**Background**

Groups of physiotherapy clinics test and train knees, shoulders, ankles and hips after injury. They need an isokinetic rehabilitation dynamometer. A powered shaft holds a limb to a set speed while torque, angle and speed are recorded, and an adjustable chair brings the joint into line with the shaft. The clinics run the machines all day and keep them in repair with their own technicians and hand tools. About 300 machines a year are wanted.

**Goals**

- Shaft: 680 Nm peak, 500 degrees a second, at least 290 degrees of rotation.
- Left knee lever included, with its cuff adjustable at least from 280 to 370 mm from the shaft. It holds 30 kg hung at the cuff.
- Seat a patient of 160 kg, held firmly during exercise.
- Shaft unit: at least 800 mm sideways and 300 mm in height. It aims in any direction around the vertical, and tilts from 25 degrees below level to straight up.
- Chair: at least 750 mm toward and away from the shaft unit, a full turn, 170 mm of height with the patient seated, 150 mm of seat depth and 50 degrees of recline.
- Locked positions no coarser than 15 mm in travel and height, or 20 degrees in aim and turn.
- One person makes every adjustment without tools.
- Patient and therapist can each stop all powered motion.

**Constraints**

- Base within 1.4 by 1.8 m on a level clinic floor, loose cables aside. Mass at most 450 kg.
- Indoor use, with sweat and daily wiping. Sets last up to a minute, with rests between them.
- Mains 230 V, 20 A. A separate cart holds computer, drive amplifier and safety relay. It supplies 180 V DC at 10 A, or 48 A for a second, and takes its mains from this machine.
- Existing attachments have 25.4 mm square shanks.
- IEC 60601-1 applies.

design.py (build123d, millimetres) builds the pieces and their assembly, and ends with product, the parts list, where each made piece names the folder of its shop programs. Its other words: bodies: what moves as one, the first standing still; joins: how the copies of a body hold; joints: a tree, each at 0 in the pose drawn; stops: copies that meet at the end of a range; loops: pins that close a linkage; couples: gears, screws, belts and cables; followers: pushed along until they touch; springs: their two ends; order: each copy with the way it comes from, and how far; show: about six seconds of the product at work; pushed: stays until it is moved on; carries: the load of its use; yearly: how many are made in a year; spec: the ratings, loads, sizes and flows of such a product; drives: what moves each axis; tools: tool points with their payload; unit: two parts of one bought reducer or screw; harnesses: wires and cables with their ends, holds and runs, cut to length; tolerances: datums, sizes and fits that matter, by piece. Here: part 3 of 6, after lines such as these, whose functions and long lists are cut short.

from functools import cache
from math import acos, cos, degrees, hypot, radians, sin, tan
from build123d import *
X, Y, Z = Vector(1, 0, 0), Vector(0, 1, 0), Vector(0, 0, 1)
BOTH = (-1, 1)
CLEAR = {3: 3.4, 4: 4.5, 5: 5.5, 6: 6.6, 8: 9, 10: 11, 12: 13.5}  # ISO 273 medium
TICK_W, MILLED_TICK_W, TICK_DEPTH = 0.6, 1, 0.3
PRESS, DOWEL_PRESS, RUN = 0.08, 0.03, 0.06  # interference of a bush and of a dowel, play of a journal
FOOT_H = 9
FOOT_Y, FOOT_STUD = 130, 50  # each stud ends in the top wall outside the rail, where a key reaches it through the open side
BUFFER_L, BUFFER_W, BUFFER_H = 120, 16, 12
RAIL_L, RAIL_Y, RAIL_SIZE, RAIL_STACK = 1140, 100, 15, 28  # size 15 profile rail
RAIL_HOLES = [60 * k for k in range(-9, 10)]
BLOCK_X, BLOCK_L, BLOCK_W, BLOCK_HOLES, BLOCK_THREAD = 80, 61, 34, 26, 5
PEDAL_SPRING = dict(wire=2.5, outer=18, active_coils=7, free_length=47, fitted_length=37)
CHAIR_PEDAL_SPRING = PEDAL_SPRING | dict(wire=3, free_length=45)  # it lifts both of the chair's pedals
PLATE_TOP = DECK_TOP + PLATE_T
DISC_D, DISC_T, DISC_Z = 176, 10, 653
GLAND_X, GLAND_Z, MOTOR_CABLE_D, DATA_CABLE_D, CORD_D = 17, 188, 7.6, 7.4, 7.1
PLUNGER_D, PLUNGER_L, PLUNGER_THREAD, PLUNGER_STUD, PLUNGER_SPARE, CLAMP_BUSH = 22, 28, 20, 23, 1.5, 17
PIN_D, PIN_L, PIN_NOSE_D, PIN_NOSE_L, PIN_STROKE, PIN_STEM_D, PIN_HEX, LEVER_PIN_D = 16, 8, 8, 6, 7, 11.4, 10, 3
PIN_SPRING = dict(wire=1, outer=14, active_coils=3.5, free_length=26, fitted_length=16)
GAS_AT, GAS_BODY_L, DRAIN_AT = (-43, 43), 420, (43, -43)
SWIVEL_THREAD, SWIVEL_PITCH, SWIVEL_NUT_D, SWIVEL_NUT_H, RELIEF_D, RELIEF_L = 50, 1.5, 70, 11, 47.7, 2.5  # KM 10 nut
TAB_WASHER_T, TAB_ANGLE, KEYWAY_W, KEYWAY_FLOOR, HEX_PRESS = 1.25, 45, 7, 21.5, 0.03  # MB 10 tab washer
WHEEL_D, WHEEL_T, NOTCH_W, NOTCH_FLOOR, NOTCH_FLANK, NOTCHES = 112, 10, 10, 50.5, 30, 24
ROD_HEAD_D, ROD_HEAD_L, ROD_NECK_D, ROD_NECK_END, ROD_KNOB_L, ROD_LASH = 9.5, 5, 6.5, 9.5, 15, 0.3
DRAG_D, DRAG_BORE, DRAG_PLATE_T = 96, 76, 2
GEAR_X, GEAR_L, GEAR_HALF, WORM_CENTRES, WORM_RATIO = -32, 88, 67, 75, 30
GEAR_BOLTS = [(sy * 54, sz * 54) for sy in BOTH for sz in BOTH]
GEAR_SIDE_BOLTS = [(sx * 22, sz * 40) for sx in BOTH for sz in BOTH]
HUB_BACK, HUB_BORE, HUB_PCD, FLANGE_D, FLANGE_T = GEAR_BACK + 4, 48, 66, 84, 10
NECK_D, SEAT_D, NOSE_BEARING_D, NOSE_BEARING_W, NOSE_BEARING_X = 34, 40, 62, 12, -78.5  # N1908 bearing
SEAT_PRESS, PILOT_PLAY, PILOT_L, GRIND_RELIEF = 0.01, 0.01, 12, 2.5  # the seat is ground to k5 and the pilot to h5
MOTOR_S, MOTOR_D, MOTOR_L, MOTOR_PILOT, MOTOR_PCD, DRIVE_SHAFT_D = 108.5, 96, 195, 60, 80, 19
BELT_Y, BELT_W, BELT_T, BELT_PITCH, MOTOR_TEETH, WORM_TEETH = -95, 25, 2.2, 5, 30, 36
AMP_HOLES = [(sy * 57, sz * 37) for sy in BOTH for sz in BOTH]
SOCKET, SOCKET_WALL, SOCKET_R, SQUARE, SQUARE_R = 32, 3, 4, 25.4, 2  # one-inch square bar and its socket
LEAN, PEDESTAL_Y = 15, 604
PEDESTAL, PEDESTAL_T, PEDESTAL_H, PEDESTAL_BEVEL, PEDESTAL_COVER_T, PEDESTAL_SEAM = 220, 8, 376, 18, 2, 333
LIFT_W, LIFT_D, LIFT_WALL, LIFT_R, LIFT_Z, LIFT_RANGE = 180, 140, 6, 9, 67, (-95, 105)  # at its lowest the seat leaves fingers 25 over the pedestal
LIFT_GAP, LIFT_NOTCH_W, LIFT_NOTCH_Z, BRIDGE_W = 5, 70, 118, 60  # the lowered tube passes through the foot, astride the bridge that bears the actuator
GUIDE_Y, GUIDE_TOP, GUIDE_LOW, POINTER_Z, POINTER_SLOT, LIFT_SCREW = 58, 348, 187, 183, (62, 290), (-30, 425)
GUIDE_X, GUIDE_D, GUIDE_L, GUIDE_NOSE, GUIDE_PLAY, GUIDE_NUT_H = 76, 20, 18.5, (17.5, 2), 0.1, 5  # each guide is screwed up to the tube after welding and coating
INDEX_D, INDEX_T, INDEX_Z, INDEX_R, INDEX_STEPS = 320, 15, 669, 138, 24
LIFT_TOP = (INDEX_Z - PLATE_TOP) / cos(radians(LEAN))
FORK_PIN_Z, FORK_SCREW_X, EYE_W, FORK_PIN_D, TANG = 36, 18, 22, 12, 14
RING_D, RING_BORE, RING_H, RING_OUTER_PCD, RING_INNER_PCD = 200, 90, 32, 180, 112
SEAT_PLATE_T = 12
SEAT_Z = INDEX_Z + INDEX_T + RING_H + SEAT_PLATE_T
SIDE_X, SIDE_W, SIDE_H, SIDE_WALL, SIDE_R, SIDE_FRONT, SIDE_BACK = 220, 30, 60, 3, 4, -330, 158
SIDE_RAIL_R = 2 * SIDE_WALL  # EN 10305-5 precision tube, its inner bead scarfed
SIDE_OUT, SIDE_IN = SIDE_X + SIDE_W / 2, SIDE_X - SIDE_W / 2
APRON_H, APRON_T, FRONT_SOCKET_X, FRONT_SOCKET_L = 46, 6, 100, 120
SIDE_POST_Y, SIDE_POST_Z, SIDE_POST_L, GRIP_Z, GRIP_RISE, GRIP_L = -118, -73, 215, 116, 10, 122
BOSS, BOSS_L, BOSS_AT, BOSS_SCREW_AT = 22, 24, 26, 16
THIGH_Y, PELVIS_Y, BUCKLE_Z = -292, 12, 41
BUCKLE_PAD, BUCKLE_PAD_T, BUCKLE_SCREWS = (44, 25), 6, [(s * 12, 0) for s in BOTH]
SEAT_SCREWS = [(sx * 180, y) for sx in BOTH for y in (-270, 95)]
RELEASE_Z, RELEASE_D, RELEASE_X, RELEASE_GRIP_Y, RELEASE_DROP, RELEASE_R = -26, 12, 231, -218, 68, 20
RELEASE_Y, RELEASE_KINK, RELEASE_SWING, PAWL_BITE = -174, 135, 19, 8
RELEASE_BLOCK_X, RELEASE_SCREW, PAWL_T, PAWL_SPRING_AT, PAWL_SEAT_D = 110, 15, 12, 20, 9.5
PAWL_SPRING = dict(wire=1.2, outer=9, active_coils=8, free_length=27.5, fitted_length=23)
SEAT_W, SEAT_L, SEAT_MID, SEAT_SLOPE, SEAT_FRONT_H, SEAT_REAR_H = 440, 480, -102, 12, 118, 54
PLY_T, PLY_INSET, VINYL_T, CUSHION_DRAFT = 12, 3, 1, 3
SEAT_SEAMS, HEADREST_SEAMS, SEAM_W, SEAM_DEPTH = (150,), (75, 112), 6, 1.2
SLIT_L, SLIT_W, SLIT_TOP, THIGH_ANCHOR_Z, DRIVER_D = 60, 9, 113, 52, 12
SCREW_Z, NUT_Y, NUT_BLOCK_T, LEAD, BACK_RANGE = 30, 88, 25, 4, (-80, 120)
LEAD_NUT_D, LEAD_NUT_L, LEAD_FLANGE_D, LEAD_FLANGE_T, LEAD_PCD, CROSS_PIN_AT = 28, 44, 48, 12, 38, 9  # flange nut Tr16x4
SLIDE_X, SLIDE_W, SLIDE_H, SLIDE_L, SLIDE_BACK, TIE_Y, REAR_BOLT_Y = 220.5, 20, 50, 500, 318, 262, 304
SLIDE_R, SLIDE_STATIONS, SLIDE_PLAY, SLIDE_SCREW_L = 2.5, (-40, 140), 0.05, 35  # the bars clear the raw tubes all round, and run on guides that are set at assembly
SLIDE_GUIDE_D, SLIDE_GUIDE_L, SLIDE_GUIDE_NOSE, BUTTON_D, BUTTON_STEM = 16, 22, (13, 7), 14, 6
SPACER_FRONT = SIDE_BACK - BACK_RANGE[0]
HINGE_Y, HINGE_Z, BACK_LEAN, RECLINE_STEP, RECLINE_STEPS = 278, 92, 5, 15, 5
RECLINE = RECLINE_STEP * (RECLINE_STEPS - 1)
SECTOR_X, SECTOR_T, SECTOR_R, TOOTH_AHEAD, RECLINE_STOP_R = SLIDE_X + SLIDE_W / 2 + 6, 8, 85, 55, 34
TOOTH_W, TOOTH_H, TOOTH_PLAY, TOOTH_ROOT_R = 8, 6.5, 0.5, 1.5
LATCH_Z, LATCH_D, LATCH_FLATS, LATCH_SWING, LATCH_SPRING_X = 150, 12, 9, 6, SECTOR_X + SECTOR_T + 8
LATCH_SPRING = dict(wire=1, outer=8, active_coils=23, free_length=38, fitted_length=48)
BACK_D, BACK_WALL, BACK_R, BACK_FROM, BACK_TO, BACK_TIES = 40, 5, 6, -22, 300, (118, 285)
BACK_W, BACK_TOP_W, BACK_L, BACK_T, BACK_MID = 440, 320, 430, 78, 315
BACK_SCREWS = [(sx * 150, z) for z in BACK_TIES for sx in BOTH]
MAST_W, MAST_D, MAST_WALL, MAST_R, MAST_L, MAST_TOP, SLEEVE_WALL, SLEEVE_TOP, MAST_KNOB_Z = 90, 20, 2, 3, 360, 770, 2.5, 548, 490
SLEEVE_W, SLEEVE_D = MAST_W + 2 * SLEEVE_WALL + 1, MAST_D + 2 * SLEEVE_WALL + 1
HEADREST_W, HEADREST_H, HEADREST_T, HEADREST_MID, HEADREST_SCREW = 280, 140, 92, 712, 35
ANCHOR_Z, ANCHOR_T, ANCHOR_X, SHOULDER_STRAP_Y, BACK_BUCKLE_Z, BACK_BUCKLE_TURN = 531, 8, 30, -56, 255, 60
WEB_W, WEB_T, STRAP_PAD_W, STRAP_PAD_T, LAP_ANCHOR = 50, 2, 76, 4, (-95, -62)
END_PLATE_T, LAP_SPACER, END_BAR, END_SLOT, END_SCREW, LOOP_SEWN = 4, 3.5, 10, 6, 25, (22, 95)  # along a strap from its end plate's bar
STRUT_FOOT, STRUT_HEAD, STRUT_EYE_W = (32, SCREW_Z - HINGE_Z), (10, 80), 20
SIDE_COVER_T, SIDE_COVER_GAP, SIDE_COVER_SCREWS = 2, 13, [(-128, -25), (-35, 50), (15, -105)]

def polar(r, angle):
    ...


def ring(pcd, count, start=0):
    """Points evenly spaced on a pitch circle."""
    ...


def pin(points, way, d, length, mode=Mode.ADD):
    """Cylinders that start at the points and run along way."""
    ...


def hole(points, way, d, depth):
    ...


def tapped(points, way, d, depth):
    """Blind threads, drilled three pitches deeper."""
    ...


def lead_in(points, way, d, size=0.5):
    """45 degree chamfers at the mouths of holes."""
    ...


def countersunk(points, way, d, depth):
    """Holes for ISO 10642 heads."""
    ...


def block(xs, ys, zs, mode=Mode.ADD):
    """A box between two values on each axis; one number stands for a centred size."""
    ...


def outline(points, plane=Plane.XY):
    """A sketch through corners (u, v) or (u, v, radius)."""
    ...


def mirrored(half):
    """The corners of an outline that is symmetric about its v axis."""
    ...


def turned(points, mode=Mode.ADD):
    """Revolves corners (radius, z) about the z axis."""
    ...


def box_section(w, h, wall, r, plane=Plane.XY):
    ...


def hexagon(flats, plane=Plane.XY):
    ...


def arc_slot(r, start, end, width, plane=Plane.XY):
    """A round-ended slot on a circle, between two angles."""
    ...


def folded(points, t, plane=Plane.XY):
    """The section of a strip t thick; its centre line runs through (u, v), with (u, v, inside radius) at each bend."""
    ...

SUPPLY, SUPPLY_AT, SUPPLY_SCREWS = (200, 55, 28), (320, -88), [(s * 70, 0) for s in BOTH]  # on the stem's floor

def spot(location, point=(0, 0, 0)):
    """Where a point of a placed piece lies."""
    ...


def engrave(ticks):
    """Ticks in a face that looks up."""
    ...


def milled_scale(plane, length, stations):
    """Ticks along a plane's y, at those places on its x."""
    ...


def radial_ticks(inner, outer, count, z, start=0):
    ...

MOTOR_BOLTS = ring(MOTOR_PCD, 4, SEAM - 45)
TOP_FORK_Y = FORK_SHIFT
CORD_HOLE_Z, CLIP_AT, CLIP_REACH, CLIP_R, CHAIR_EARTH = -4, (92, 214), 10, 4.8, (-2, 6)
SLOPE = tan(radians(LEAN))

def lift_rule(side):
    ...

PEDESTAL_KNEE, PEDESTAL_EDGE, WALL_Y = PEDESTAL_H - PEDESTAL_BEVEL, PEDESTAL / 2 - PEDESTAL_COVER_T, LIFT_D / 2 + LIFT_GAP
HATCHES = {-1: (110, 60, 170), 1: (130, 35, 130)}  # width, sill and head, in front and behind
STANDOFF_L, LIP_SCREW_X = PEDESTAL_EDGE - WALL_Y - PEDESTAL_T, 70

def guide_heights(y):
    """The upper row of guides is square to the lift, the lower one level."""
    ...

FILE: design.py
def side_guides(side):
    return [(side * s * GUIDE_Y, z) for s in BOTH for z in guide_heights(s * GUIDE_Y)]


def wall_guides(end):
    return [(s * GUIDE_X, z) for s in BOTH for z in guide_heights(end * LIFT_D / 2)]


def cover_studs(end):
    return [(s * 55, PEDESTAL_SEAM + 10) for s in BOTH] + [(0, HATCHES[end][1] - 9)]


def pedestal_side(side):
    """Seen from outside; side is 1 where x runs rearward."""
    half = PEDESTAL_EDGE
    with BuildPart() as part:
        extrude(outline([(-side * half, half * SLOPE), (side * half, -half * SLOPE), *mirrored([(side * half, PEDESTAL_KNEE, 3), (side * (half - PEDESTAL_BEVEL), PEDESTAL_H, 3)])]), PEDESTAL_T)
        with BuildSketch():
            with Locations((0, sum(POINTER_SLOT) / 2)):
                SlotCenterToCenter(POINTER_SLOT[1] - POINTER_SLOT[0], 9, rotation=90)
        extrude(amount=PEDESTAL_T, mode=Mode.SUBTRACT)
        hole(side_guides(side), Z, GUIDE_D, PEDESTAL_T)
        extrude(list(engrave(lift_rule(side))), -TICK_DEPTH, mode=Mode.SUBTRACT)
    return part.part


@cache
def make_pedestal_left_side():
    return pedestal_side(-1)


@cache
def make_pedestal_right_side():
    return pedestal_side(1)


def pedestal_wall(end, foot):
    """Front (-1) or rear wall, close to the tube and behind a cover; through its hatch a hand reaches the actuator's plugs"""
    width, sill, head = HATCHES[end]
    with BuildPart() as part:
        block(PEDESTAL - 2 * PEDESTAL_T, (foot, PEDESTAL_H), (0, PEDESTAL_T))
        extrude(outline(mirrored([(width / 2, sill, 20), (width / 2, head, 20)])), PEDESTAL_T, mode=Mode.SUBTRACT)
        hole(wall_guides(end), Z, GUIDE_D, PEDESTAL_T)
        hole(cover_studs(end), Z, 4, PEDESTAL_T)
        tapped([(s * LIP_SCREW_X, PEDESTAL_H, PEDESTAL_T / 2) for s in BOTH], -Y, 4, 9)
    return part.part


@cache
def make_pedestal_front():
    return pedestal_wall(-1, (WALL_Y + PEDESTAL_T) * SLOPE)


@cache
def make_pedestal_rear():
    with BuildPart() as part:
        add(pedestal_wall(1, -WALL_Y * SLOPE))
        hole([(s * GLAND_X, CORD_HOLE_Z) for s in BOTH], Z, 16, PEDESTAL_T)
    return part.part


PEDESTAL_SEAMS = [((-PEDESTAL / 2, PEDESTAL_SEAM, PEDESTAL / 2), (PEDESTAL / 2, PEDESTAL_SEAM, PEDESTAL / 2))]


def pedestal_cover(end):
    """Lies on the sides' edges and folds over the mouth; z runs out from the lift's axis. The seam under its brow is engraved in one sheet"""
    t = PEDESTAL_COVER_T
    face, top, mitre = PEDESTAL_EDGE + t / 2, PEDESTAL_H + t / 2, t / 2 * tan(radians(22.5)) + 0.3
    with BuildPart() as part:
        extrude(folded([(1 - end * face * SLOPE, face), (PEDESTAL_KNEE + mitre, face, t), (top, PEDESTAL_EDGE - PEDESTAL_BEVEL + mitre, t), (top, LIFT_D / 2 + 2)], t, Plane.YZ), PEDESTAL / 2, both=True)
        hole([(*p, PEDESTAL_EDGE) for p in cover_studs(end)], Z, CLEAR[4], t)
        hole([(s * LIP_SCREW_X, PEDESTAL_H, WALL_Y + PEDESTAL_T / 2) for s in BOTH], Y, CLEAR[4], t)
        extrude(list(engrave(PEDESTAL_SEAMS)), -TICK_DEPTH, mode=Mode.SUBTRACT)
    return part.part


@cache
def make_pedestal_front_cover():
    return pedestal_cover(-1)


@cache
def make_pedestal_rear_cover():
    with BuildPart() as part:
        add(pedestal_cover(1))
        with BuildSketch(Plane.XY.offset(PEDESTAL_EDGE)):  # it lifts off past cord and plug
            with Locations((0, CORD_HOLE_Z - 20)):
                RectangleRounded(4 * GLAND_X, 80, 10)
        extrude(amount=PEDESTAL_COVER_T, mode=Mode.SUBTRACT)
    return part.part


LIFT_JIG_HOLES = (85, 185)  # they hold the tube on the mill and on the plater's rack


def lift_notch(end):
    with BuildSketch() as sketch:
        RectangleRounded(LIFT_NOTCH_W, 2 * (LIFT_NOTCH_Z - LIFT_Z), 7)
    return Plane((0, end * LIFT_D / 2, 0), x_dir=X, z_dir=Y * end) * sketch.sketch


@cache
def make_lift_tube():
    """Both ends are cut level; it is polished and chromed, and runs greased on the guides."""
    with BuildPart() as part:
        extrude(box_section(LIFT_W, LIFT_D, LIFT_WALL, LIFT_R), LIFT_TOP, both=True)
        for z, keep in ((0, Keep.TOP), (LIFT_TOP - LIFT_Z, Keep.BOTTOM)):
            split(bisect_by=Plane((0, 0, z), z_dir=(0, SLOPE, 1)), keep=keep)
        for s in BOTH:
            extrude(lift_notch(s), -LIFT_WALL, mode=Mode.SUBTRACT)
            flush = [Vector(s * LIFT_W / 2, *LIFT_SCREW) - Z * LIFT_Z]
            lead_in(flush, -X * s, 4, 2.48)
            hole(flush, -X * s, 4, LIFT_WALL)
        hole([(0, -LIFT_D, z) for z in LIFT_JIG_HOLES], Y, CLEAR[8], 2 * LIFT_D)
        hole([(-LIFT_W, 0, POINTER_Z - LIFT_Z)], X, 5, 2 * LIFT_W)
    return part.part


def guide_screw(d, length, nose_d, nose_l):
    """A bronze screw whose face, at z = 0, is a slide; a pin spanner sets it."""
    with BuildPart() as part:
        turned([(0, 0), (nose_d / 2 - 0.5, 0), (nose_d / 2, 0.5), (nose_d / 2, nose_l), (d / 2, nose_l + (d - nose_d) / 2), (d / 2, length), (0, length)])
        hole([(*p, length) for p in ring(d - 7.5, 2, 60)], -Z, 3, 4)
    return part.part


@cache
def make_lift_guide():
    """In a side it is locked by a flange screw that draws it against its thread, in front and behind by a nut"""
    with BuildPart() as part:
        add(guide_screw(GUIDE_D, GUIDE_L, *GUIDE_NOSE))
        tapped([(0, 0, GUIDE_L)], -Z, 6, 10)
    return part.part


@cache
def make_height_pointer():
    reach = (PEDESTAL - LIFT_W) / 2
    with BuildPart() as part:
        turned([(0, -7), (2, -7), (2.5, -6.5), (2.5, -1.6), (1.9, -1.6), (1.9, 0), (3.3, 0), (3.3, reach + 1.5), (8, reach + 1.5), (8, reach + 5), (4, reach + 9), (0, reach + 9)])
    return part.part


@cache
def make_actuator_fork():
    """Holds an eye of the lift actuator"""
    with BuildPart() as part:
        block(50, 32, (0, FORK_PIN_Z + TANG))
        with Locations(Pos(0, 0, FORK_PIN_Z) * Rot(LEAN, 0, 0)):
            block(EYE_W + 0.6, 100, (-TANG, 100), Mode.SUBTRACT)
        hole([(-25, 0, FORK_PIN_Z)], X, FORK_PIN_D - DOWEL_PRESS, 50)
        tapped([(s * FORK_SCREW_X, 0) for s in BOTH], Z, 8, 18)
    return part.part


INDEX_RULE = radial_ticks(INDEX_D / 2 - 10, INDEX_D / 2 - 1, INDEX_STEPS, INDEX_T)


@cache
def make_index_disc():
    with BuildPart() as part:
        with BuildSketch():
            Circle(INDEX_D / 2)
            with PolarLocations(INDEX_R, INDEX_STEPS):
                RectangleRounded(22, PAWL_T + 0.5, 1, mode=Mode.SUBTRACT)
            with PolarLocations(52, 2):
                RectangleRounded(40, 84, 15, mode=Mode.SUBTRACT)  # they drain the tube at the plater's
        extrude(amount=INDEX_T)
        tapped([(*p, INDEX_T) for p in ring(RING_OUTER_PCD, 8, 22.5)], -Z, 6, 9)
        countersunk([(s * FORK_SCREW_X, TOP_FORK_Y, INDEX_T) for s in BOTH], -Z, 8, INDEX_T)
        extrude(list(engrave(INDEX_RULE)), -TICK_DEPTH, mode=Mode.SUBTRACT)
    return part.part


# ---------------------------------------------------------------- Seat

RELEASE_SCREWS = [(sx * RELEASE_BLOCK_X, RELEASE_Y + sy * RELEASE_SCREW) for sx in BOTH for sy in BOTH]
NUT_SCREWS = [(s * 24, NUT_Y) for s in BOTH]
SLIDE_GUIDES = [(s * SIDE_X, y) for s in BOTH for y in SLIDE_STATIONS]

@cache
def make_seat_plate():
    """Ties the side rails to the slewing ring, and takes the back slide's lower guides"""
    edge, ear = SIDE_OUT - 1, SLIDE_STATIONS[1] + 14
    with BuildPart() as part:
        extrude(outline(mirrored([(195, RELEASE_Y - 28, 6), (195, -85, 8), (edge, -85, 4), (edge, ear, 6), (SIDE_IN, ear, 6), (SIDE_IN, 118, 8)])), SEAT_PLATE_T)
        with BuildSketch():
            with Locations(*[(s * 105, -112) for s in BOTH]):
                RectangleRounded(120, 60, 15)
        extrude(amount=SEAT_PLATE_T, mode=Mode.SUBTRACT)
        hole(ring(RING_INNER_PCD, 6), Z, CLEAR[8], SEAT_PLATE_T)
        countersunk(NUT_SCREWS, Z, 8, SEAT_PLATE_T)
        hole(RELEASE_SCREWS, Z, 6, SEAT_PLATE_T)
        hole(SLIDE_GUIDES, Z, SLIDE_GUIDE_D, SEAT_PLATE_T)
        hole([(0, RELEASE_Y + PAWL_SPRING_AT)], Z, 10, 3)
        hole([p for p in SEAT_SCREWS if p[1] > 0], Z, 18, SEAT_PLATE_T)  # lets the driver reach the cushion's screws
    return part.part


def side_rail(side):
    with BuildPart() as part:
        extrude(box_section(SIDE_W, SIDE_H, SIDE_WALL, SIDE_RAIL_R, Plane((0, SIDE_BACK, 0), x_dir=X, z_dir=-Y)), SIDE_BACK - SIDE_FRONT)
        hole([(side * SIDE_W / 2, y + u, BUCKLE_Z - SIDE_H / 2) for y in (THIGH_Y, PELVIS_Y) for u, _ in BUCKLE_SCREWS], -X * side, CLEAR[6], SIDE_WALL)
        for way, d in ((Z, BUTTON_STEM), (-Z, BUTTON_D + 1), (-X * side, CLEAR[8])):  # the back slide's guides
            hole([(0, y, 0) for y in SLIDE_STATIONS], way, d, SIDE_H)
    return part.part


@cache
def make_left_side_rail():
    return side_rail(-1)


@cache
def make_right_side_rail():
    return side_rail(1)


FRONT_SOCKET_Z = SIDE_H - APRON_H / 2


@cache
def make_seat_apron():
    """Closes the side rails and holds the two front sockets."""
    with BuildPart() as part:
        extrude(outline(mirrored([(SIDE_IN - 12, SIDE_H - APRON_H, 6), (SIDE_IN - 2, 0, 3), (SIDE_OUT, 0, SIDE_RAIL_R), (SIDE_OUT, SIDE_H, SIDE_RAIL_R)])), APRON_T)
        with Locations(*[(s * FRONT_SOCKET_X, FRONT_SOCKET_Z) for s in BOTH]):
            Box(SOCKET - 2 * SOCKET_WALL, SOCKET - 2 * SOCKET_WALL, 3 * APRON_T, mode=Mode.SUBTRACT)
    return part.part


TAB_T = 8


@cache
def make_cushion_tab():
    """Welded inside a side rail"""
    with BuildPart() as part:
        extrude(outline([(-12, -15, 6), (SIDE_IN - SEAT_SCREWS[-1][0], -15), (SIDE_IN - SEAT_SCREWS[-1][0], 15), (-12, 15, 6)]), TAB_T)
        hole([(0, 0)], Z, CLEAR[6], 10)
    return part.part


@cache
def make_strap_tab():
    """Welded on edge behind the apron, it anchors the thigh strap under the cushion"""
    with BuildPart() as part:
        extrude(outline(mirrored([(13, SIDE_FRONT - THIGH_Y), (13, 14, 6)])), TAB_T)
        hole([(0, 0)], Z, 8, TAB_T)
    return part.part


@cache
def make_buckle_pad():
    """Welded on a tube, it takes a buckle's two screws"""
    with BuildPart() as part:
        block(*BUCKLE_PAD, (0, BUCKLE_PAD_T))
        hole(BUCKLE_SCREWS, Z, 6, BUCKLE_PAD_T)
        lead_in([(*p, BUCKLE_PAD_T) for p in BUCKLE_SCREWS], -Z, 6, 1)
    return part.part


FRONT_KNOB_AT = 30


def socket_tube(length, screw_at):
    """Takes a one-inch square tube; a clamp screw passes its +x wall."""
    with BuildPart() as part:
        extrude(box_section(SOCKET, SOCKET, SOCKET_WALL, SOCKET_R), length)
        hole([(SOCKET / 2, 0, screw_at)], -X, CLEAR[8], SOCKET_WALL)
    return part.part


@cache
def make_front_socket():
    return socket_tube(FRONT_SOCKET_L, FRONT_KNOB_AT)


@cache
def make_side_post():
    return socket_tube(SIDE_POST_L, BOSS_AT)


@cache
def make_clamp_boss():
    with BuildPart() as part:
        block(BOSS, BOSS, (0, BOSS_L))
        hole([(0, 0)], Z, 8, BOSS_L)
    return part.part


@cache
def make_post_boss():
    with BuildPart() as part:
        add(make_clamp_boss())
        hole([(0, 0, BOSS_SCREW_AT)], Y, 4, BOSS)
    return part.part


GRIP_TUBE, GRIP_WALL = 22, 2


@cache
def make_grip_tube():
    with BuildPart() as part:
        pin([(0, 0, -10)], Z, GRIP_TUBE, GRIP_L + 10)
        hole([(0, 0, -10)], Z, GRIP_TUBE - 2 * GRIP_WALL, GRIP_L + 10)
        split(bisect_by=Plane((0, 0, 0), z_dir=(0, -tan(radians(GRIP_RISE)), 1)), keep=Keep.TOP)
    return part.part


RELEASE_CRANK = RELEASE_GRIP_Y - RELEASE_Y
RELEASE_HALF = [(RELEASE_KINK, 0, 0), (RELEASE_X, RELEASE_CRANK, 0), (RELEASE_X, RELEASE_CRANK, -RELEASE_DROP)]
RELEASE_PATH = [(-x, y, z) for x, y, z in RELEASE_HALF[::-1]] + RELEASE_HALF


@cache
def make_swivel_release():
    """A rod across the seat, close to the pawl's tooth, cranked forward to a handle that hangs at each side."""
    with BuildPart() as part:
        with BuildLine():
            FilletPolyline(*RELEASE_PATH, radius=RELEASE_R)
        with BuildSketch(Plane(RELEASE_PATH[0])):
            Circle(RELEASE_D / 2)
        sweep()
    return part.part


PAWL_REST = INDEX_Z + INDEX_T - SEAT_Z - RELEASE_Z
PAWL_SEAT = -SEAT_PLATE_T + 3 - RELEASE_Z - PAWL_SPRING["fitted_length"]


@cache
def make_swivel_pawl():
    """Welded under the release rod; its tooth drops into the index disc"""
    tooth, tip, roof = -RELEASE_Y - INDEX_R, PAWL_REST - PAWL_BITE, -SEAT_PLATE_T - RELEASE_Z
    top = round((roof - 0.1 - (tooth + 3) * sin(radians(RELEASE_SWING))) / cos(radians(RELEASE_SWING)), 1)
    with BuildPart() as part:
        extrude(outline([(-14, 0), (-14, -14, 6), (12, PAWL_REST), (tooth - 9, PAWL_REST), (tooth - 8, tip, 1), (tooth + 1, tip, 1), (tooth + 3, top),
                         (tooth - 9, PAWL_SEAT + 2), (13, PAWL_SEAT + 2), (10, 0)], Plane.YZ), PAWL_T / 2, both=True)
        hole([(-PAWL_T, 0, 0)], X, RELEASE_D, 2 * PAWL_T)
        hole([(0, PAWL_SPRING_AT, PAWL_SEAT)], Z, PAWL_SEAT_D, 20)
    return part.part


@cache
def make_release_block():
    """An acetal saddle for the release rod"""
    roof = -SEAT_PLATE_T - RELEASE_Z
    with BuildPart() as part:
        block(16, 44, (-13, roof))
        hole([(-8, 0, 0)], X, RELEASE_D + 0.3, 16)
        block(16, RELEASE_D + 0.3, (0, roof), Mode.SUBTRACT)
        hole([(0, s * RELEASE_SCREW, -13) for s in BOTH], Z, CLEAR[6], 40)
    return part.part


@cache
def make_nut_block():
    """Holds the lead screw's nut on the seat plate"""
    with BuildPart() as part:
        block(64, NUT_BLOCK_T, (0, SCREW_Z + 25))
        hole([(0, -NUT_BLOCK_T, SCREW_Z)], Y, LEAD_NUT_D + 0.5, 2 * NUT_BLOCK_T)
        tapped([(x, -NUT_BLOCK_T / 2, SCREW_Z + z) for x, z in ring(LEAD_PCD, 6)], Y, 5, 11)
        tapped([(x, 0) for x, _ in NUT_SCREWS], Z, 8, 16)
    return part.part


SLIDE_SCALE = Plane((SLIDE_W / 2, SPACER_FRONT - SLIDE_BACK, 0), x_dir=-Y, z_dir=X), 16, range(10, BACK_RANGE[1] - BACK_RANGE[0] + 1, 10)


@cache
def make_slide_bar():
    """Round-edged bar that runs between the guides of a side rail."""
    with BuildPart() as part:
        block(SLIDE_W, (-SLIDE_L, 0), SLIDE_H)
        fillet(part.edges().filter_by(Axis.Y), SLIDE_R)
        hole([(-SLIDE_W, TIE_Y - SLIDE_BACK, s * TIE_BOLT) for s in BOTH], X, CLEAR[8], 2 * SLIDE_W)
        hole([(-SLIDE_W, REAR_BOLT_Y - SLIDE_BACK, s * TIE_BOLT) for s in BOTH] + [(-SLIDE_W, HINGE_Y + STRUT_FOOT[0] - SLIDE_BACK, 0)], X, 8, 2 * SLIDE_W)
        extrude(milled_scale(*SLIDE_SCALE), -TICK_DEPTH, mode=Mode.SUBTRACT)
    return part.part


@cache
def make_slide_guide():
    """Screwed up through the seat plate, it lifts a slide bar to the nylon button in its rail's roof"""
    return guide_screw(SLIDE_GUIDE_D, SLIDE_GUIDE_L, *SLIDE_GUIDE_NOSE)


TIE_BOLT, TIE_T, TIE_H = 15, 25, 50
TIE_HALF = SLIDE_X - SLIDE_W / 2


@cache
def make_carrier_tie():
    """Joins the slide bars and holds the lead screw"""
    with BuildPart() as part:
        block(2 * TIE_HALF, TIE_T, TIE_H)
        hole([(0, -TIE_T, 0)], Y, 14, 2 * TIE_T)
        for side in BOTH:
            tapped([(side * TIE_HALF, 0, s * TIE_BOLT) for s in BOTH], -X * side, 8, 22)
    return part.part


@cache
def make_sector_spacer():
    with BuildPart() as part:
        with BuildSketch():
            with Locations(((SPACER_FRONT + SLIDE_BACK) / 2 - TIE_Y, 0)):
                RectangleRounded(SLIDE_BACK - SPACER_FRONT, TIE_H + 2, 3)
        extrude(amount=SECTOR_X - SLIDE_X - SLIDE_W / 2)
        hole([(y - TIE_Y, s * TIE_BOLT) for y in (TIE_Y, REAR_BOLT_Y) for s in BOTH], Z, CLEAR[8], 10)
    return part.part


TIE_BOLTS, REAR_BOLTS = ([(y - HINGE_Y, SCREW_Z + s * TIE_BOLT - HINGE_Z) for s in BOTH] for y in (TIE_Y, REAR_BOLT_Y))
UPRIGHT = 90 - BACK_LEAN


@cache
def make_recline_sector():
    """A side plate with five notches above the hinge; x runs rearward."""
    with BuildPart() as part:
        with BuildSketch():
            Circle(SECTOR_R)
            add(outline([(-145, -75), (-60, -122), (25, -122), (45, -100), (45, 100), (-145, 100)]), mode=Mode.INTERSECT)
            add(outline([(-145, -75, 8), (-60, -122, 15), (25, -122, 15), (45, -100, 15), (45, 0), (-60, 22), (-145, -15, 12)]))
            with PolarLocations(SECTOR_R, RECLINE_STEPS, UPRIGHT + TOOTH_AHEAD - RECLINE, RECLINE, endpoint=True):
                RectangleRounded(2 * (TOOTH_H + TOOTH_PLAY), TOOTH_W + TOOTH_PLAY, TOOTH_ROOT_R, mode=Mode.SUBTRACT)
        extrude(amount=SECTOR_T)
        extrude(arc_slot(RECLINE_STOP_R, UPRIGHT - RECLINE, UPRIGHT, 12.6), SECTOR_T, dir=Z, mode=Mode.SUBTRACT)
        hole([(0, 0)], Z, 12.2, SECTOR_T)
        hole(TIE_BOLTS + REAR_BOLTS, Z, CLEAR[8], SECTOR_T)
        hole([LAP_ANCHOR], Z, 8, SECTOR_T)
        hole(SIDE_COVER_SCREWS, Z, 4, SECTOR_T)
    return part.part


@cache
def make_sector_cover():
    """Hides a sector's notches and bolts."""
    with BuildPart() as part:
        extrude(outline([(-147, -76, 14), (-60, -124, 25), (47, -124, 30), (47, SECTOR_R + 3, 30), (-42, SECTOR_R + 3, 60), (-147, -12, 20)]), SIDE_COVER_T)
        hole(SIDE_COVER_SCREWS, Z, CLEAR[4], SIDE_COVER_T)
    return part.part


# ---------------------------------------------------------------- Back

LATCH_REACH = LATCH_Z * sin(radians(TOOTH_AHEAD))
LATCH_PIN, LATCH_STOP, LATCH_HANDLE = (62, 8), (-21, 0), 130


def on_latch(a, b):
    """(y, z) in the back of a point of a recline pawl."""
    turn = radians(90 - TOOTH_AHEAD)
    return -a * sin(turn) - b * cos(turn), LATCH_Z - a * cos(turn) + b * sin(turn)


LATCH_ANCHOR = on_latch(*(a - b for a, b in zip(LATCH_PIN, polar(LATCH_SPRING["fitted_length"] + 2, 64))))


@cache
def make_back_upright():
    with BuildPart() as part:
        extrude(box_section(SIDE_W, BACK_D, BACK_WALL, BACK_R, Plane.XY.offset(BACK_FROM)), BACK_TO - BACK_FROM)
        for (y, z), d in (((0, 0), 12.2), ((0, LATCH_Z), LATCH_D + 0.3), ((0, RECLINE_STOP_R), 12.2), (STRUT_HEAD, 8), (LATCH_ANCHOR, 5), (on_latch(*LATCH_STOP), 5)):
            hole([(-SIDE_W, y, z)], X, d, 2 * SIDE_W)
        hole([Vector(-SIDE_W, *polar(u, BACK_BUCKLE_TURN)) + Z * BACK_BUCKLE_Z for u, _ in BUCKLE_SCREWS], X, CLEAR[6], 2 * SIDE_W)
    return part.part


@cache
def make_back_tie():
    with BuildPart() as part:
        extrude(box_section(SLEEVE_D, SIDE_W, SIDE_WALL, SIDE_R, Plane.YZ), SIDE_IN, both=True)
        for way, d in ((-Y, CLEAR[6]), (Y, DRIVER_D)):
            hole([(x, 0, 0) for x, _ in BACK_SCREWS[:2]], way, d, SLEEVE_D)
    return part.part


@cache
def make_headrest_sleeve():
    with BuildPart() as part:
        extrude(box_section(SLEEVE_W, SLEEVE_D, SLEEVE_WALL, SIDE_R), SLEEVE_TOP - BACK_TO)
        hole([(0, 0, MAST_KNOB_Z - BACK_TO)], Y, CLEAR[8], SLEEVE_D)
    return part.part


@cache
def make_headrest_mast():
    with BuildPart() as part:
        extrude(box_section(MAST_W, MAST_D, MAST_WALL, MAST_R), MAST_L)
        for way, d in ((-Y, CLEAR[6]), (Y, DRIVER_D)):
            hole([(0, 0, HEADREST_MID + s * HEADREST_SCREW - MAST_TOP + MAST_L) for s in BOTH], way, d, MAST_D)
    return part.part


@cache
def make_strap_anchor():
    """Lies over the back cushion and holds the shoulder straps."""
    reach = SHOULDER_STRAP_Y + BACK_D / 2
    with BuildPart() as part:
        extrude(outline(mirrored([(SLEEVE_W / 2 - SIDE_R, reach - 16, 8), (SLEEVE_W / 2 - SIDE_R, 0)])), ANCHOR_T)
        hole([(s * ANCHOR_X, reach) for s in BOTH], Z, 8, ANCHOR_T)
    return part.part


LATCH_HALF = SECTOR_X + SECTOR_T - 0.3


@cache
def make_latch_shaft():
    with BuildPart() as part:
        pin([(0, 0, -LATCH_HALF)], Z, LATCH_D, 2 * LATCH_HALF)
        for end in BOTH:
            for side in BOTH:
                block(LATCH_D, (side * LATCH_FLATS / 2, side * LATCH_D), (end * SECTOR_X, end * LATCH_HALF), Mode.SUBTRACT)
            tapped([(0, 0, end * LATCH_HALF)], -Z * end, 5, 14)
    return part.part


@cache
def make_recline_pawl():
    """Tooth at +x, both its flanks tapered so that it lifts under load; handle at -x."""
    rim = SECTOR_R - LATCH_Z * cos(radians(TOOTH_AHEAD))
    near, far = LATCH_REACH - TOOTH_W / 2, LATCH_REACH + TOOTH_W / 2
    with BuildPart() as part:
        extrude(outline([(-LATCH_HANDLE, -8, 7), (-45, -9), (-5, -16, 30), (50, 1, 20), (near, rim + 1), (near + 0.55, rim - TOOTH_H, 1), (far - 0.55, rim - TOOTH_H, 1), (far, rim + 1), (far, 17, 8), (-20, 16, 30), (-45, 9), (-LATCH_HANDLE, 8, 7)]), SECTOR_T)
        with BuildSketch():
            Circle(LATCH_D / 2 + 0.1)
            Rectangle(2 * LATCH_D, LATCH_FLATS + 0.2, mode=Mode.INTERSECT)
        extrude(amount=SECTOR_T, mode=Mode.SUBTRACT)
        hole([LATCH_PIN], Z, 5, SECTOR_T)
        hole([(LATCH_STOP[0], 1.1)], Z, 11, SECTOR_T)
    return part.part


# ---------------------------------------------------------------- Upholstery: z points out of the board

SEAT_PLAN = lambda i: mirrored([(SEAT_W / 2 - i, i - SEAT_L / 2, 40 - i), (SEAT_W / 2 - i, SEAT_L / 2 - i, 40 - i)])
BACK_PLAN = lambda i: mirrored([(BACK_W / 2 - i, i - BACK_L / 2, 40 - i), (BACK_W / 2 - i, 0, 300 - i), (BACK_TOP_W / 2 - i * 0.75, BACK_L / 2 - i, 50 - i)])
HEADREST_PLAN = lambda i: mirrored([(HEADREST_W / 2 - i, i - HEADREST_H / 2, 24 - i), (HEADREST_W / 2 - i, HEADREST_H / 2 - i, 24 - i)])
SEAT_NUTS = [(x, y - SEAT_MID) for x, y in SEAT_SCREWS]
BACK_NUTS = [(x, z - BACK_MID) for x, z in BACK_SCREWS]
HEADREST_NUTS = [(0, s * HEADREST_SCREW) for s in BOTH]


def cushion(plan, crown, edge_r, inset):
    """A drafted plan under a crown given as (y, z), with a rounded rim."""
    ends = [(crown[-1][0], 200), (crown[0][0], 200)]
    with BuildPart() as part:
        extrude(outline(plan(inset)), 150, taper=CUSHION_DRAFT)
        extrude(outline([(p[0], p[1] - inset, *p[2:]) for p in crown] + ends, Plane.YZ), SEAT_W, both=True, mode=Mode.SUBTRACT)
        fillet(part.edges(Select.NEW), edge_r - inset)
    return part.part


def seamed(plain, seams, inset):
    """A cushion drawn in by a seam at those distances to each side of its middle."""
    rim, floor = (section(plain(inset + s * SEAM_DEPTH), Plane.YZ, mode=Mode.PRIVATE) for s in BOTH)
    with BuildPart() as seam:
        block(2 * SEAM_W, 2 * SEAT_L, (0, 200))
        loft([Pos(-SEAM_W, 0) * rim, floor, Pos(SEAM_W, 0) * rim], ruled=True, mode=Mode.SUBTRACT)
    with BuildPart() as part:
        add(plain(inset))
        with Locations(*[(s * x, 0) for x in seams for s in BOTH]):
            add(seam.part, mode=Mode.SUBTRACT)
    return part.part


@cache
def seat_shape(inset):
    return seamed(plain_seat, SEAT_SEAMS, inset)


def plain_seat(inset):
    front = -SEAT_L / 2
    knee = front + (SEAT_FRONT_H - SEAT_REAR_H) / tan(radians(SEAT_SLOPE))
    return cushion(SEAT_PLAN, [(front, SEAT_FRONT_H), (knee, SEAT_REAR_H, 400), (SEAT_L / 2, SEAT_REAR_H)], 28, inset)


def strap_slit(inset):
    """The thigh strap comes up through the seat near its front edge, midway across."""
    with BuildSketch() as sketch:
        with Locations((0, THIGH_Y - SEAT_MID)):
            SlotOverall(SLIT_L - 2 * inset, SLIT_W - 2 * inset, rotation=90)
    return sketch.sketch


@cache
def collared_seat(inset):
    with BuildPart() as part:
        add(seat_shape(inset))
        extrude(strap_slit(inset), SLIT_TOP + 3 * inset)
    return part.part


@cache
def back_shape(inset):
    return cushion(BACK_PLAN, [(-BACK_L / 2, BACK_T + 8), (BACK_L / 2, BACK_T - 8)], 28, inset)


@cache
def headrest_shape(inset):
    return seamed(plain_headrest, HEADREST_SEAMS, inset)


def plain_headrest(inset):
    return cushion(HEADREST_PLAN, [(-HEADREST_H, HEADREST_T - 48), (0, HEADREST_T + 20, 175), (HEADREST_H, HEADREST_T - 48)], 17, inset)


def cushion_board(plan, nuts):
    with BuildPart() as part:
        extrude(outline(plan(PLY_INSET)), PLY_T)
        hole(nuts, Z, 8, PLY_T)
        hole([(*p, PLY_T) for p in nuts], -Z, 20, 2)
    return part.part


def cushion_foam(shape):
    with BuildPart() as part:
        add(shape(VINYL_T))
        split(bisect_by=Plane.XY.offset(PLY_T), keep=Keep.TOP)
    return part.part


def cushion_cover(shape):
    with BuildPart() as part:
        add(shape(0))
        add(shape(VINYL_T), mode=Mode.SUBTRACT)
    return part.part


@cache
def make_seat_board():
    with BuildPart() as part:
        add(cushion_board(SEAT_PLAN, SEAT_NUTS))
        extrude(strap_slit(-2), PLY_T, mode=Mode.SUBTRACT)
    return part.part


@cache
def make_seat_foam():
    with BuildPart() as part:
        add(cushion_foam(seat_shape))
        extrude(strap_slit(VINYL_T), SLIT_TOP, mode=Mode.SUBTRACT)
    return part.part


@cache
def make_seat_cover():
    return cushion_cover(collared_seat)


@cache
def make_back_board():
    return cushion_board(BACK_PLAN, BACK_NUTS)


@cache
def make_back_foam():
    return cushion_foam(back_shape)


@cache
def make_back_cover():
    return cushion_cover(back_shape)


@cache
def make_headrest_board():
    return cushion_board(HEADREST_PLAN, HEADREST_NUTS)


@cache
def make_headrest_foam():
    return cushion_foam(headrest_shape)


@cache
def make_headrest_cover():
    return cushion_cover(headrest_shape)


# Straps: drawn in the plane in which they hang, x outward from their end plate's bar
SHOULDER_PATH = [(LOOP_SEWN[0], 0), (130, 0, 40), (205, -166, 150), (227, -660, 150), (227, -860)]
BUCKLE_SLOT = 4
THIGH_X = SIDE_OUT + BUCKLE_PAD_T + BUCKLE_SLOT
THIGH_PATH = [(0, THIGH_ANCHOR_Z + LOOP_SEWN[0]), (0, 200, 40), (117, 262, 90), (224, 208, 60), (THIGH_X, 106, 60), (THIGH_X, -254)]
LAP_DROP, LAP_RISE, LAP_FOLD, LAP_PAD = 555, 420, 8.5, (240, 550)
LAP_PATH = [(LOOP_SEWN[0], 0), (LAP_DROP, 0, WEB_T), (LAP_DROP, -LAP_FOLD, WEB_T), (LAP_DROP - LAP_RISE, -LAP_FOLD, WEB_T), (LAP_DROP - LAP_RISE, -2 * LAP_FOLD, WEB_T), (LAP_DROP - 50, -2 * LAP_FOLD)]
SHOULDER_PAD = (35, 455)


@cache
def make_strap_end_plate():
    """Screwed to the frame; a strap's loop passes its slot"""
    bar, side = END_BAR / 2, WEB_W / 2 + 9
    with BuildPart() as part:
        with BuildSketch(Plane.XZ):
            add(outline([(bar, -side, 6), (bar, side, 6), (-16, side, 6), (-END_SCREW - 12, 9, 8), (-END_SCREW - 12, -9, 8), (-16, -side, 6)]))
            with Locations((-bar - END_SLOT / 2, 0)):
                RectangleRounded(END_SLOT, WEB_W + 4, 2, mode=Mode.SUBTRACT)
        extrude(amount=END_PLATE_T / 2, both=True)
        hole([(-END_SCREW, -END_PLATE_T)], Y, CLEAR[8], 2 * END_PLATE_T)
    return part.part


def webbing(path):
    with BuildPart() as part:
        extrude(folded(path, WEB_T), WEB_W / 2, both=True)
    return part.part


@cache
def make_strap_loop():
    """Goes round an end plate's bar; its two legs are box-stitched to the strap between them"""
    leg = lambda s: [(LOOP_SEWN[1], s * WEB_T), (LOOP_SEWN[0] - 3, s * WEB_T, 6), (END_BAR / 2 + 2, s * 4.2, 6), (-END_BAR / 2 - 1.4, s * 4.2, WEB_T)]
    return webbing(leg(1) + leg(-1)[::-1])


@cache
def make_shoulder_strap():
    return webbing(SHOULDER_PATH)


@cache
def make_thigh_strap():
    return webbing(THIGH_PATH)


@cache
def make_lap_strap():
    return webbing(LAP_PATH)


def strap_pad(span):
    with BuildPart() as part:
        with BuildSketch():
            RectangleRounded(span[1] - span[0], STRAP_PAD_W, 6, align=(Align.MIN, Align.CENTER))
        extrude(amount=STRAP_PAD_T)
    return part.part


@cache
def make_shoulder_pad():
    return strap_pad(SHOULDER_PAD)


@cache
def make_lap_pad():
    return strap_pad(LAP_PAD)


@cache
def make_thigh_pad():
    """Lies on the arch of the thigh strap."""
    a, b, c = (Vector(p[:2]) for p in THIGH_PATH[1:4])
    ways, lift = [(b - a).normalized(), (c - b).normalized()], (WEB_T + STRAP_PAD_T) / 2
    outs = [Vector(-w.Y, w.X) for w in ways]
    crest = b + (outs[0] + outs[1]) * lift / (1 + outs[0].dot(outs[1]))
    start, end = a + ways[0] * 26 + outs[0] * lift, c - ways[1] * 8 + outs[1] * lift
    with BuildPart() as part:
        extrude(folded([(start.X, start.Y), (crest.X, crest.Y, THIGH_PATH[2][2] + WEB_T), (end.X, end.Y)], STRAP_PAD_T), STRAP_PAD_W / 2, both=True)
    return part.part


# ---------------------------------------------------------------- Bought parts

@cache
def screw(kind, d, length):
    """ISO 4762, 7380 and 10642 screws, and black flange-head ones."""
    with BuildPart() as part:
        shank = [(0, -length), (d / 2 - 0.5, -length), (d / 2, 0.5 - length)]
        if kind == "ISO10642":
            top = 0
            turned(shank + [(d / 2, -0.62 * d), (1.12 * d, 0), (0, 0)])
        elif kind == "ISO4762":
            r, top = {3: 5.5, 4: 7, 5: 8.5, 6: 10, 8: 13, 10: 16, 12: 18}[d] / 2, d
            turned(shank + [(d / 2, 0), (r, 0), (r, 0.9 * d), (r - 0.1 * d, top), (0, top)])
        else:
            r, top = (13, 3) if kind == "flange" else ({3: 5.7, 4: 7.6, 5: 9.5, 6: 10.5, 8: 14}[d] / 2, 0.55 * d)
            turned(shank + [(d / 2, 0), (r, 0), (r, 0.15 * top), (0.8 * r, 0.6 * top), (0.42 * r, top), (0, top)])
        extrude(hexagon(0.6 * d, Plane.XY.offset(top)), -0.4 * d, mode=Mode.SUBTRACT)
    return part.part


@cache
def sleeve(bore, d, length):
    """Dowels, washers, spacers, bearing rings and seals."""
    with BuildPart() as part:
        pin([(0, 0)], Z, d, length)
        if bore:
            hole([(0, 0)], Z, bore, length)
    return part.part


@cache
def hard_dowel(d, length):
    """ISO 8734, with a 15 degree lead at each end."""
    r, lead = d / 2, d / 5
    tip = r - lead * tan(radians(15))
    with BuildPart() as part:
        turned([(0, 0), (tip, 0), (r, lead), (r, length - lead), (tip, length), (0, length)])
    return part.part


def coil(spring):
    with BuildPart() as part:
        pin([(0, 0)], Z, spring["outer"], spring["fitted_length"])
        hole([(0, 0)], Z, spring["outer"] - 2 * spring["wire"], spring["fitted_length"])
    return part.part


@cache
def make_pedal_spring():
    return coil(PEDAL_SPRING)


@cache
def make_chair_pedal_spring():
    return coil(CHAIR_PEDAL_SPRING)


@cache
def make_pawl_spring():
    return coil(PAWL_SPRING)


@cache
def make_height_pin_spring():
    return coil(PIN_SPRING)


@cache
def make_latch_spring():
    return coil(LATCH_SPRING)


@cache
def stack(start, *steps, bore=0):
    """A round part of (diameter, length) steps from z = start up."""
    with BuildPart() as part:
        z = start
        for d, length in steps:
            pin([(0, 0, z)], Z, d, length)
            z += length
        if bore:
            hole([(0, 0, start)], Z, bore, z - start)
    return part.part


@cache
def nut(d, flats, height):
    with BuildPart() as part:
        extrude(hexagon(flats), height)
        hole([(0, 0)], Z, d, height)
    return part.part


@cache
def make_hinge_nut():
    with BuildPart() as part:
        add(nut(10, 16, 8.4))
        turned([(5, 8.4), (7.5, 8.4), (6.4, 11.4), (5, 11.4)])
    return part.part


def shoulder_screw(d, length):
    """ISO 7379; the shoulder stands on z = 0."""
    thread, reach, head, height = {8: (6, 11, 13, 5.5), 10: (8, 13, 16, 7), 12: (10, 16, 18, 9)}[d]
    return stack(-reach, (thread, reach), (d - 0.03, length), (head, height))


@cache
def make_swivel_nut():
    with BuildPart() as part:
        add(sleeve(SWIVEL_THREAD, SWIVEL_NUT_D, SWIVEL_NUT_H))
        with PolarLocations(SWIVEL_NUT_D / 2, 4, TAB_ANGLE):
            Box(5, 6, 3 * SWIVEL_NUT_H, mode=Mode.SUBTRACT)
    return part.part


@cache
def make_tab_washer():
    """DIN 5406 MB 10: its tongue lies in the spindle's keyway, and one of its tabs is bent up into a slot of the nut; the others are drawn flat"""
    bore, rim, mid, slot = SWIVEL_THREAD / 2 + 0.05, 30.5, TAB_WASHER_T / 2, SWIVEL_NUT_D / 2 - 1.2
    with BuildPart() as part:
        with BuildSketch():
            Circle(rim)
            with PolarLocations(rim + 2.5, 12, 360 / 13, 360 * 12 / 13):
                Rectangle(8, 5.8)
            Circle(bore, mode=Mode.SUBTRACT)
            with Locations((bore, 0)):
                Rectangle(5, 6)
        extrude(amount=TAB_WASHER_T)
        extrude(folded([(rim - 1, mid), (slot, mid, 0.6), (slot, 5)], TAB_WASHER_T, Plane.XZ), 2.9, both=True)
    return part.part


@cache
def make_travel_buffer():
    with BuildPart() as part:
        block(BUFFER_L, BUFFER_W, (0, BUFFER_H))
    return part.part


@cache
def make_levelling_foot():
    with BuildPart() as part:
        extrude(hexagon(36), FOOT_H)
        pin([(0, 0, FOOT_H)], Z, 8, FOOT_STUD)
        extrude(hexagon(4, Plane.XY.offset(FOOT_H + FOOT_STUD)), -5, mode=Mode.SUBTRACT)
    return part.part


@cache
def make_drag_spring():
    """Drawn 0.2 into each of the plates that it presses apart."""
    t = 1.5
    crest = (WHEEL_T - 2 * DRAG_PLATE_T - t) / 2 + 0.2
    waves = [(20 * k + s * 3, crest * (-1) ** k, 4) for k in range(-2, 3) for s in BOTH]
    with BuildPart() as part:
        extrude(folded(waves, t, Plane.XZ), DRAG_D / 2, both=True)
        pin([(0, 0, -WHEEL_T)], Z, 84, 2 * WHEEL_T, Mode.INTERSECT)
        hole([(0, 0, -WHEEL_T)], Z, 65, 2 * WHEEL_T)
    return part.part


@cache
def make_head_bumper():
    with BuildPart() as part:
        turned([(0, 0), (11, 0), (8, 12, 2), (0, 12)])
    return part.part


@cache
def make_lift_supply():
    with BuildPart() as part:
        block(*SUPPLY[:2], (0, SUPPLY[2]))
        hole(SUPPLY_SCREWS, Z, 4, 6)
    return part.part


STRUT_WAY = spot(Rot(-BACK_LEAN, 0, 0), (0, *STRUT_HEAD)) - Vector(0, *STRUT_FOOT)


def strut_end(z):
    """A bushed eye for a shoulder screw."""
    pin([(0.2 - STRUT_EYE_W / 2, 0, z)], X, 17, STRUT_EYE_W - 0.4)
    hole([(-STRUT_EYE_W, 0, z)], X, 10.05, 2 * STRUT_EYE_W)


@cache
def make_back_strut_rod():
    with BuildPart() as part:
        add(stack(0, (8, 62), (14.9, 5)))
        strut_end(0)
    return part.part


@cache
def make_back_strut_body():
    with BuildPart() as part:
        add(stack(54, (18, STRUT_WAY.length - 64), (10, 10)))
        hole([(0, 0)], Z, 8.1, 62)
        hole([(0, 0, 61)], Z, 15, 51)
        strut_end(STRUT_WAY.length)
    return part.part


@cache
def make_rail():
    with BuildPart() as part:
        block(RAIL_L, RAIL_SIZE, (0, RAIL_SIZE))
        hole([(x, 0) for x in RAIL_HOLES], Z, CLEAR[4], RAIL_SIZE)
        hole([(x, 0, RAIL_SIZE) for x in RAIL_HOLES], -Z, 7.5, 5.3)
        for side in BOTH:
            block(RAIL_L, (side * 6, side * 8), (6, 10), Mode.SUBTRACT)
    return part.part


@cache
def make_rail_block():
    with BuildPart() as part:
        block(BLOCK_L, BLOCK_W, (4.3, RAIL_STACK))
        block(BLOCK_L, RAIL_SIZE + 0.06, (9.97, RAIL_SIZE + 0.03), Mode.SUBTRACT)
        block(BLOCK_L, 12.06, (6, 10), Mode.SUBTRACT)
        block(BLOCK_L, RAIL_SIZE + 1, (0, 6.5), Mode.SUBTRACT)
        hole([(sx * BLOCK_HOLES / 2, sy * BLOCK_HOLES / 2, RAIL_STACK) for sx in BOTH for sy in BOTH], -Z, 4, BLOCK_THREAD)
    return part.part


@cache
def gland(bore):
    with BuildPart() as part:
        turned([(bore / 2, -8), (8, -8), (8, 5.5), (10.6, 5.5), (10.6, 19), (7.6, 25), (bore / 2, 25)])
        extrude(hexagon(19), 3.5)
        hole([(0, 0)], Z, bore, 4)
    return part.part


def spring_anchor(height):
    """A stud with an eye for a spring's hook."""
    with BuildPart() as part:
        turned([(0, -6), (2.5, -6), (2.5, 0), (4, 0), (4, height - 4.2), (1, height - 4.2), (1, height - 2), (0, height - 2)])
        pin([(0, -0.7, height)], Y, 5.8, 1.4)
        hole([(0, -1, height)], Y, 3.3, 2)
    return part.part


def stop_socket():
    """IEC 61076-2-101 M12 socket on an M16 stud."""
    with BuildPart() as part:
        turned([(0, -8), (8, -8), (8, 1), (6, 1), (6, 13), (0, 13)])
        extrude(hexagon(19), 3.5)
    return part.part


GAS_ROD_L = DISC_Z - PLATE_TOP - 30


@cache
def make_gas_spring_body():
    """Hangs from its stud."""
    with BuildPart() as part:
        turned([(5.05, -GAS_BODY_L), (11, -GAS_BODY_L), (11, 0), (4, 0), (4, 9), (0, 9), (0, -20), (9.5, -20), (9.5, 20 - GAS_BODY_L), (5.05, 20 - GAS_BODY_L)])
    return part.part


@cache
def make_gas_spring_rod():
    with BuildPart() as part:
        add(stack(0, (14, 18), (10, GAS_ROD_L - 33), (18.9, 15)))
        hole([(0, 0)], Z, 6, 14)
    return part.part


@cache
def knob(d, lobes, thread, stud, hub=22):
    """A lobed hand knob standing on z = 0, with a stud, or without one a threaded bush."""
    h = round(0.42 * d)
    with BuildPart() as part:
        with BuildSketch(Plane.XY.offset(h * 0.4)) as sketch:
            Circle(d / 2)
            with PolarLocations(d * (0.85 if lobes == 3 else 0.62), lobes, 20):
                Circle(d * (0.5 if lobes == 3 else 0.22 if lobes == 4 else 0.16), mode=Mode.SUBTRACT)
            fillet([v for v in sketch.vertices() if abs(v.Y) > 0.01 and hypot(v.X, v.Y) > d / 2 - 0.01], d / 9)
        extrude(amount=h * 0.6)
        fillet(part.edges().group_by(Axis.Z)[-1], d / 16)
        pin([(0, 0)], Z, hub, h * 0.4)
        hole([(0, 0, h)], -Z, 0.42 * d, 0.8)
        if stud:
            pin([(0, 0)], -Z, thread, stud)
        else:
            hole([(0, 0)], Z, thread, ROD_KNOB_L)
    return part.part


@cache
def make_clamp_lever():
    with BuildPart() as part:
        turned([(0, 0), (11, 0), (14, 24), (14, 46, 4), (0, 46)])
        extrude(hexagon(PIN_HEX), CLAMP_BUSH, mode=Mode.SUBTRACT)
        hole([(-14, 0, CLAMP_BUSH / 2)], X, LEVER_PIN_D, 28)
        with BuildSketch(Plane((6, 0, 36), x_dir=Y, z_dir=X)):
            RectangleRounded(20, 17, 5)
        with BuildSketch(Plane((92, 0, 72), x_dir=Y, z_dir=X)):
            RectangleRounded(14, 10, 4)
        loft()
    return part.part


@cache
def hole_plug(wall):
    """Four legs with barbs that catch behind the wall."""
    with BuildPart() as part:
        turned([(0, 0), (8.8, 0), (8.8, -wall - 3), (9.6, -wall - 3), (10.4, -wall - 0.1), (9.9, -wall - 0.1), (9.9, 0), (13, 0), (11, 2), (0, 3)])
        for size in ((22, 2), (2, 22)):
            block(*size, (-wall - 3, 0), Mode.SUBTRACT)
    return part.part

@cache
def make_gearbox_case():
    """About the wheel's centre; the worm lies below, along y."""
    half = GEAR_L / 2
    with BuildPart() as part:
        block(GEAR_L, 2 * GEAR_HALF, 2 * GEAR_HALF)
        fillet(part.edges().filter_by(Axis.X), 6)
        pin([(0, -GEAR_HALF, -WORM_CENTRES)], Y, 58, 2 * GEAR_HALF)
        pin([(-half, 0, 0)], -X, NOSE_BEARING_D - PILOT_PLAY, 2)
        hole([(-19, 0, 0)], X, 124, 38)
        hole([(-36, 0, 0)], X, 90, 72)
        hole([(-half - 2, 0, 0)], X, 56, 12)
        hole([(0, 0, 0)], X, 82.2, half)
        hole([(0, -GEAR_HALF + 20, -WORM_CENTRES)], Y, 48, 2 * GEAR_HALF - 40)
        hole([(0, -GEAR_HALF, -WORM_CENTRES)], Y, 25.06, 2 * GEAR_HALF - 4)
        hole([(-half, y, z) for y, z in GEAR_BOLTS], X, 10, 18)
        hole([(half, y, z) for y, z in AMP_HOLES + [SENSOR_SCREW]], -X, 4, 10)
        for side in BOTH:
            hole([(x, side * GEAR_HALF, z) for x, z in GEAR_SIDE_BOLTS], -Y * side, 8, 14)
    return part.part


SENSOR_SCREW = (0, -60)


@cache
def make_worm_wheel():
    """Bronze wheel on a hollow hub; z points rearward."""
    back, bore = HUB_BACK - GEAR_X, HUB_BORE / 2
    with BuildPart() as part:
        turned([(bore, -38), (27, -38), (27, -35.5), (32.5, -35.5), (32.5, -19), (37, -19), (37, -14), (54.5, -14), (54.5, 14), (37, 14), (37, 19), (32.5, 19), (32.5, 36.5), (41, 36.5), (41, back), (bore, back)])
        hole([(*p, back) for p in ring(HUB_PCD, 8)], -Z, 8, 11)
    return part.part


def keyed_end(z):
    """A drive shaft's end with its 6 x 6 key, from z up."""
    pin([(0, 0, z)], Z, DRIVE_SHAFT_D, -BELT_Y + BELT_W / 2 + 2 - z)
    block((0, DRIVE_SHAFT_D / 2 + 2.5), 6, (-BELT_Y - 11, -BELT_Y + 11))


@cache
def make_worm():
    """z points toward the belt."""
    with BuildPart() as part:
        pin([(0, 0, 4.1 - GEAR_HALF)], Z, 25, 2 * GEAR_HALF + 9.4)
        pin([(0, 0, 20.1 - GEAR_HALF)], Z, 40, 2 * GEAR_HALF - 40.2)
        keyed_end(GEAR_HALF)
    return part.part


MOTOR_SOCKET, MOTOR_EARTH, ENCODER_SOCKET = (42, -44, -94), (48.5, -24, -94), (33, -36, GEAR_HALF - MOTOR_L - 14)


@cache
def make_motor_case():
    """z points toward the belt; the flange lies at the gearbox's side, brake and encoder at the tail, and both sockets face -y."""
    tail = GEAR_HALF - MOTOR_L
    with BuildPart() as part:
        turned([(0, tail - 42), (29, tail - 42, 3), (29, tail - 28), (41, tail - 28, 2), (41, tail), (MOTOR_D / 2, tail, 4), (MOTOR_D / 2, GEAR_HALF), (MOTOR_PILOT / 2, GEAR_HALF), (MOTOR_PILOT / 2, GEAR_HALF + 3), (12.53, GEAR_HALF + 3),
                (12.53, GEAR_HALF - 18), (31, GEAR_HALF - 18), (31, tail + 18), (7.53, tail + 18), (7.53, tail), (0, tail)])
        hole([(*p, GEAR_HALF) for p in MOTOR_BOLTS], -Z, 6, 14)
        with Locations(MOTOR_SOCKET):
            block(13, (0, 34), 28)
            block((0, 4.1), (0, 8.2), 24, Mode.SUBTRACT)
        hole([MOTOR_EARTH], -X, 5, 10)
        with Locations(ENCODER_SOCKET):
            block(9, (0, 22), 25)
            block(6, (0, 5.2), 22.6, Mode.SUBTRACT)
    return part.part


@cache
def make_motor_rotor():
    tail = GEAR_HALF - MOTOR_L
    with BuildPart() as part:
        pin([(0, 0, tail + 1)], Z, 15, 20)
        pin([(0, 0, tail + 18.1)], Z, 60, MOTOR_L - 36.2)
        pin([(0, 0, GEAR_HALF - 20)], Z, 25, 33.5)
        keyed_end(GEAR_HALF)
    return part.part


def pulley_r(teeth):
    return teeth * BELT_PITCH / radians(360)


@cache
def pulley(teeth, flanged):
    r = pulley_r(teeth)
    with BuildPart() as part:
        with BuildSketch():
            Circle(r)
            with PolarLocations(r - 0.5, teeth):
                Circle(1.6, mode=Mode.SUBTRACT)
        extrude(amount=BELT_W / 2 + 2, both=True)
        if flanged:
            pin([(0, 0, -BELT_W / 2 - 2), (0, 0, BELT_W / 2 + 0.5)], Z, 2 * r + 6, 1.5)
        hole([(0, 0, -BELT_W)], Z, DRIVE_SHAFT_D, 2 * BELT_W)
        block((0, DRIVE_SHAFT_D / 2 + 2.8), 6, 2 * BELT_W, Mode.SUBTRACT)
        hole([(0, 0)], -X, 6, r + 1)
    return part.part
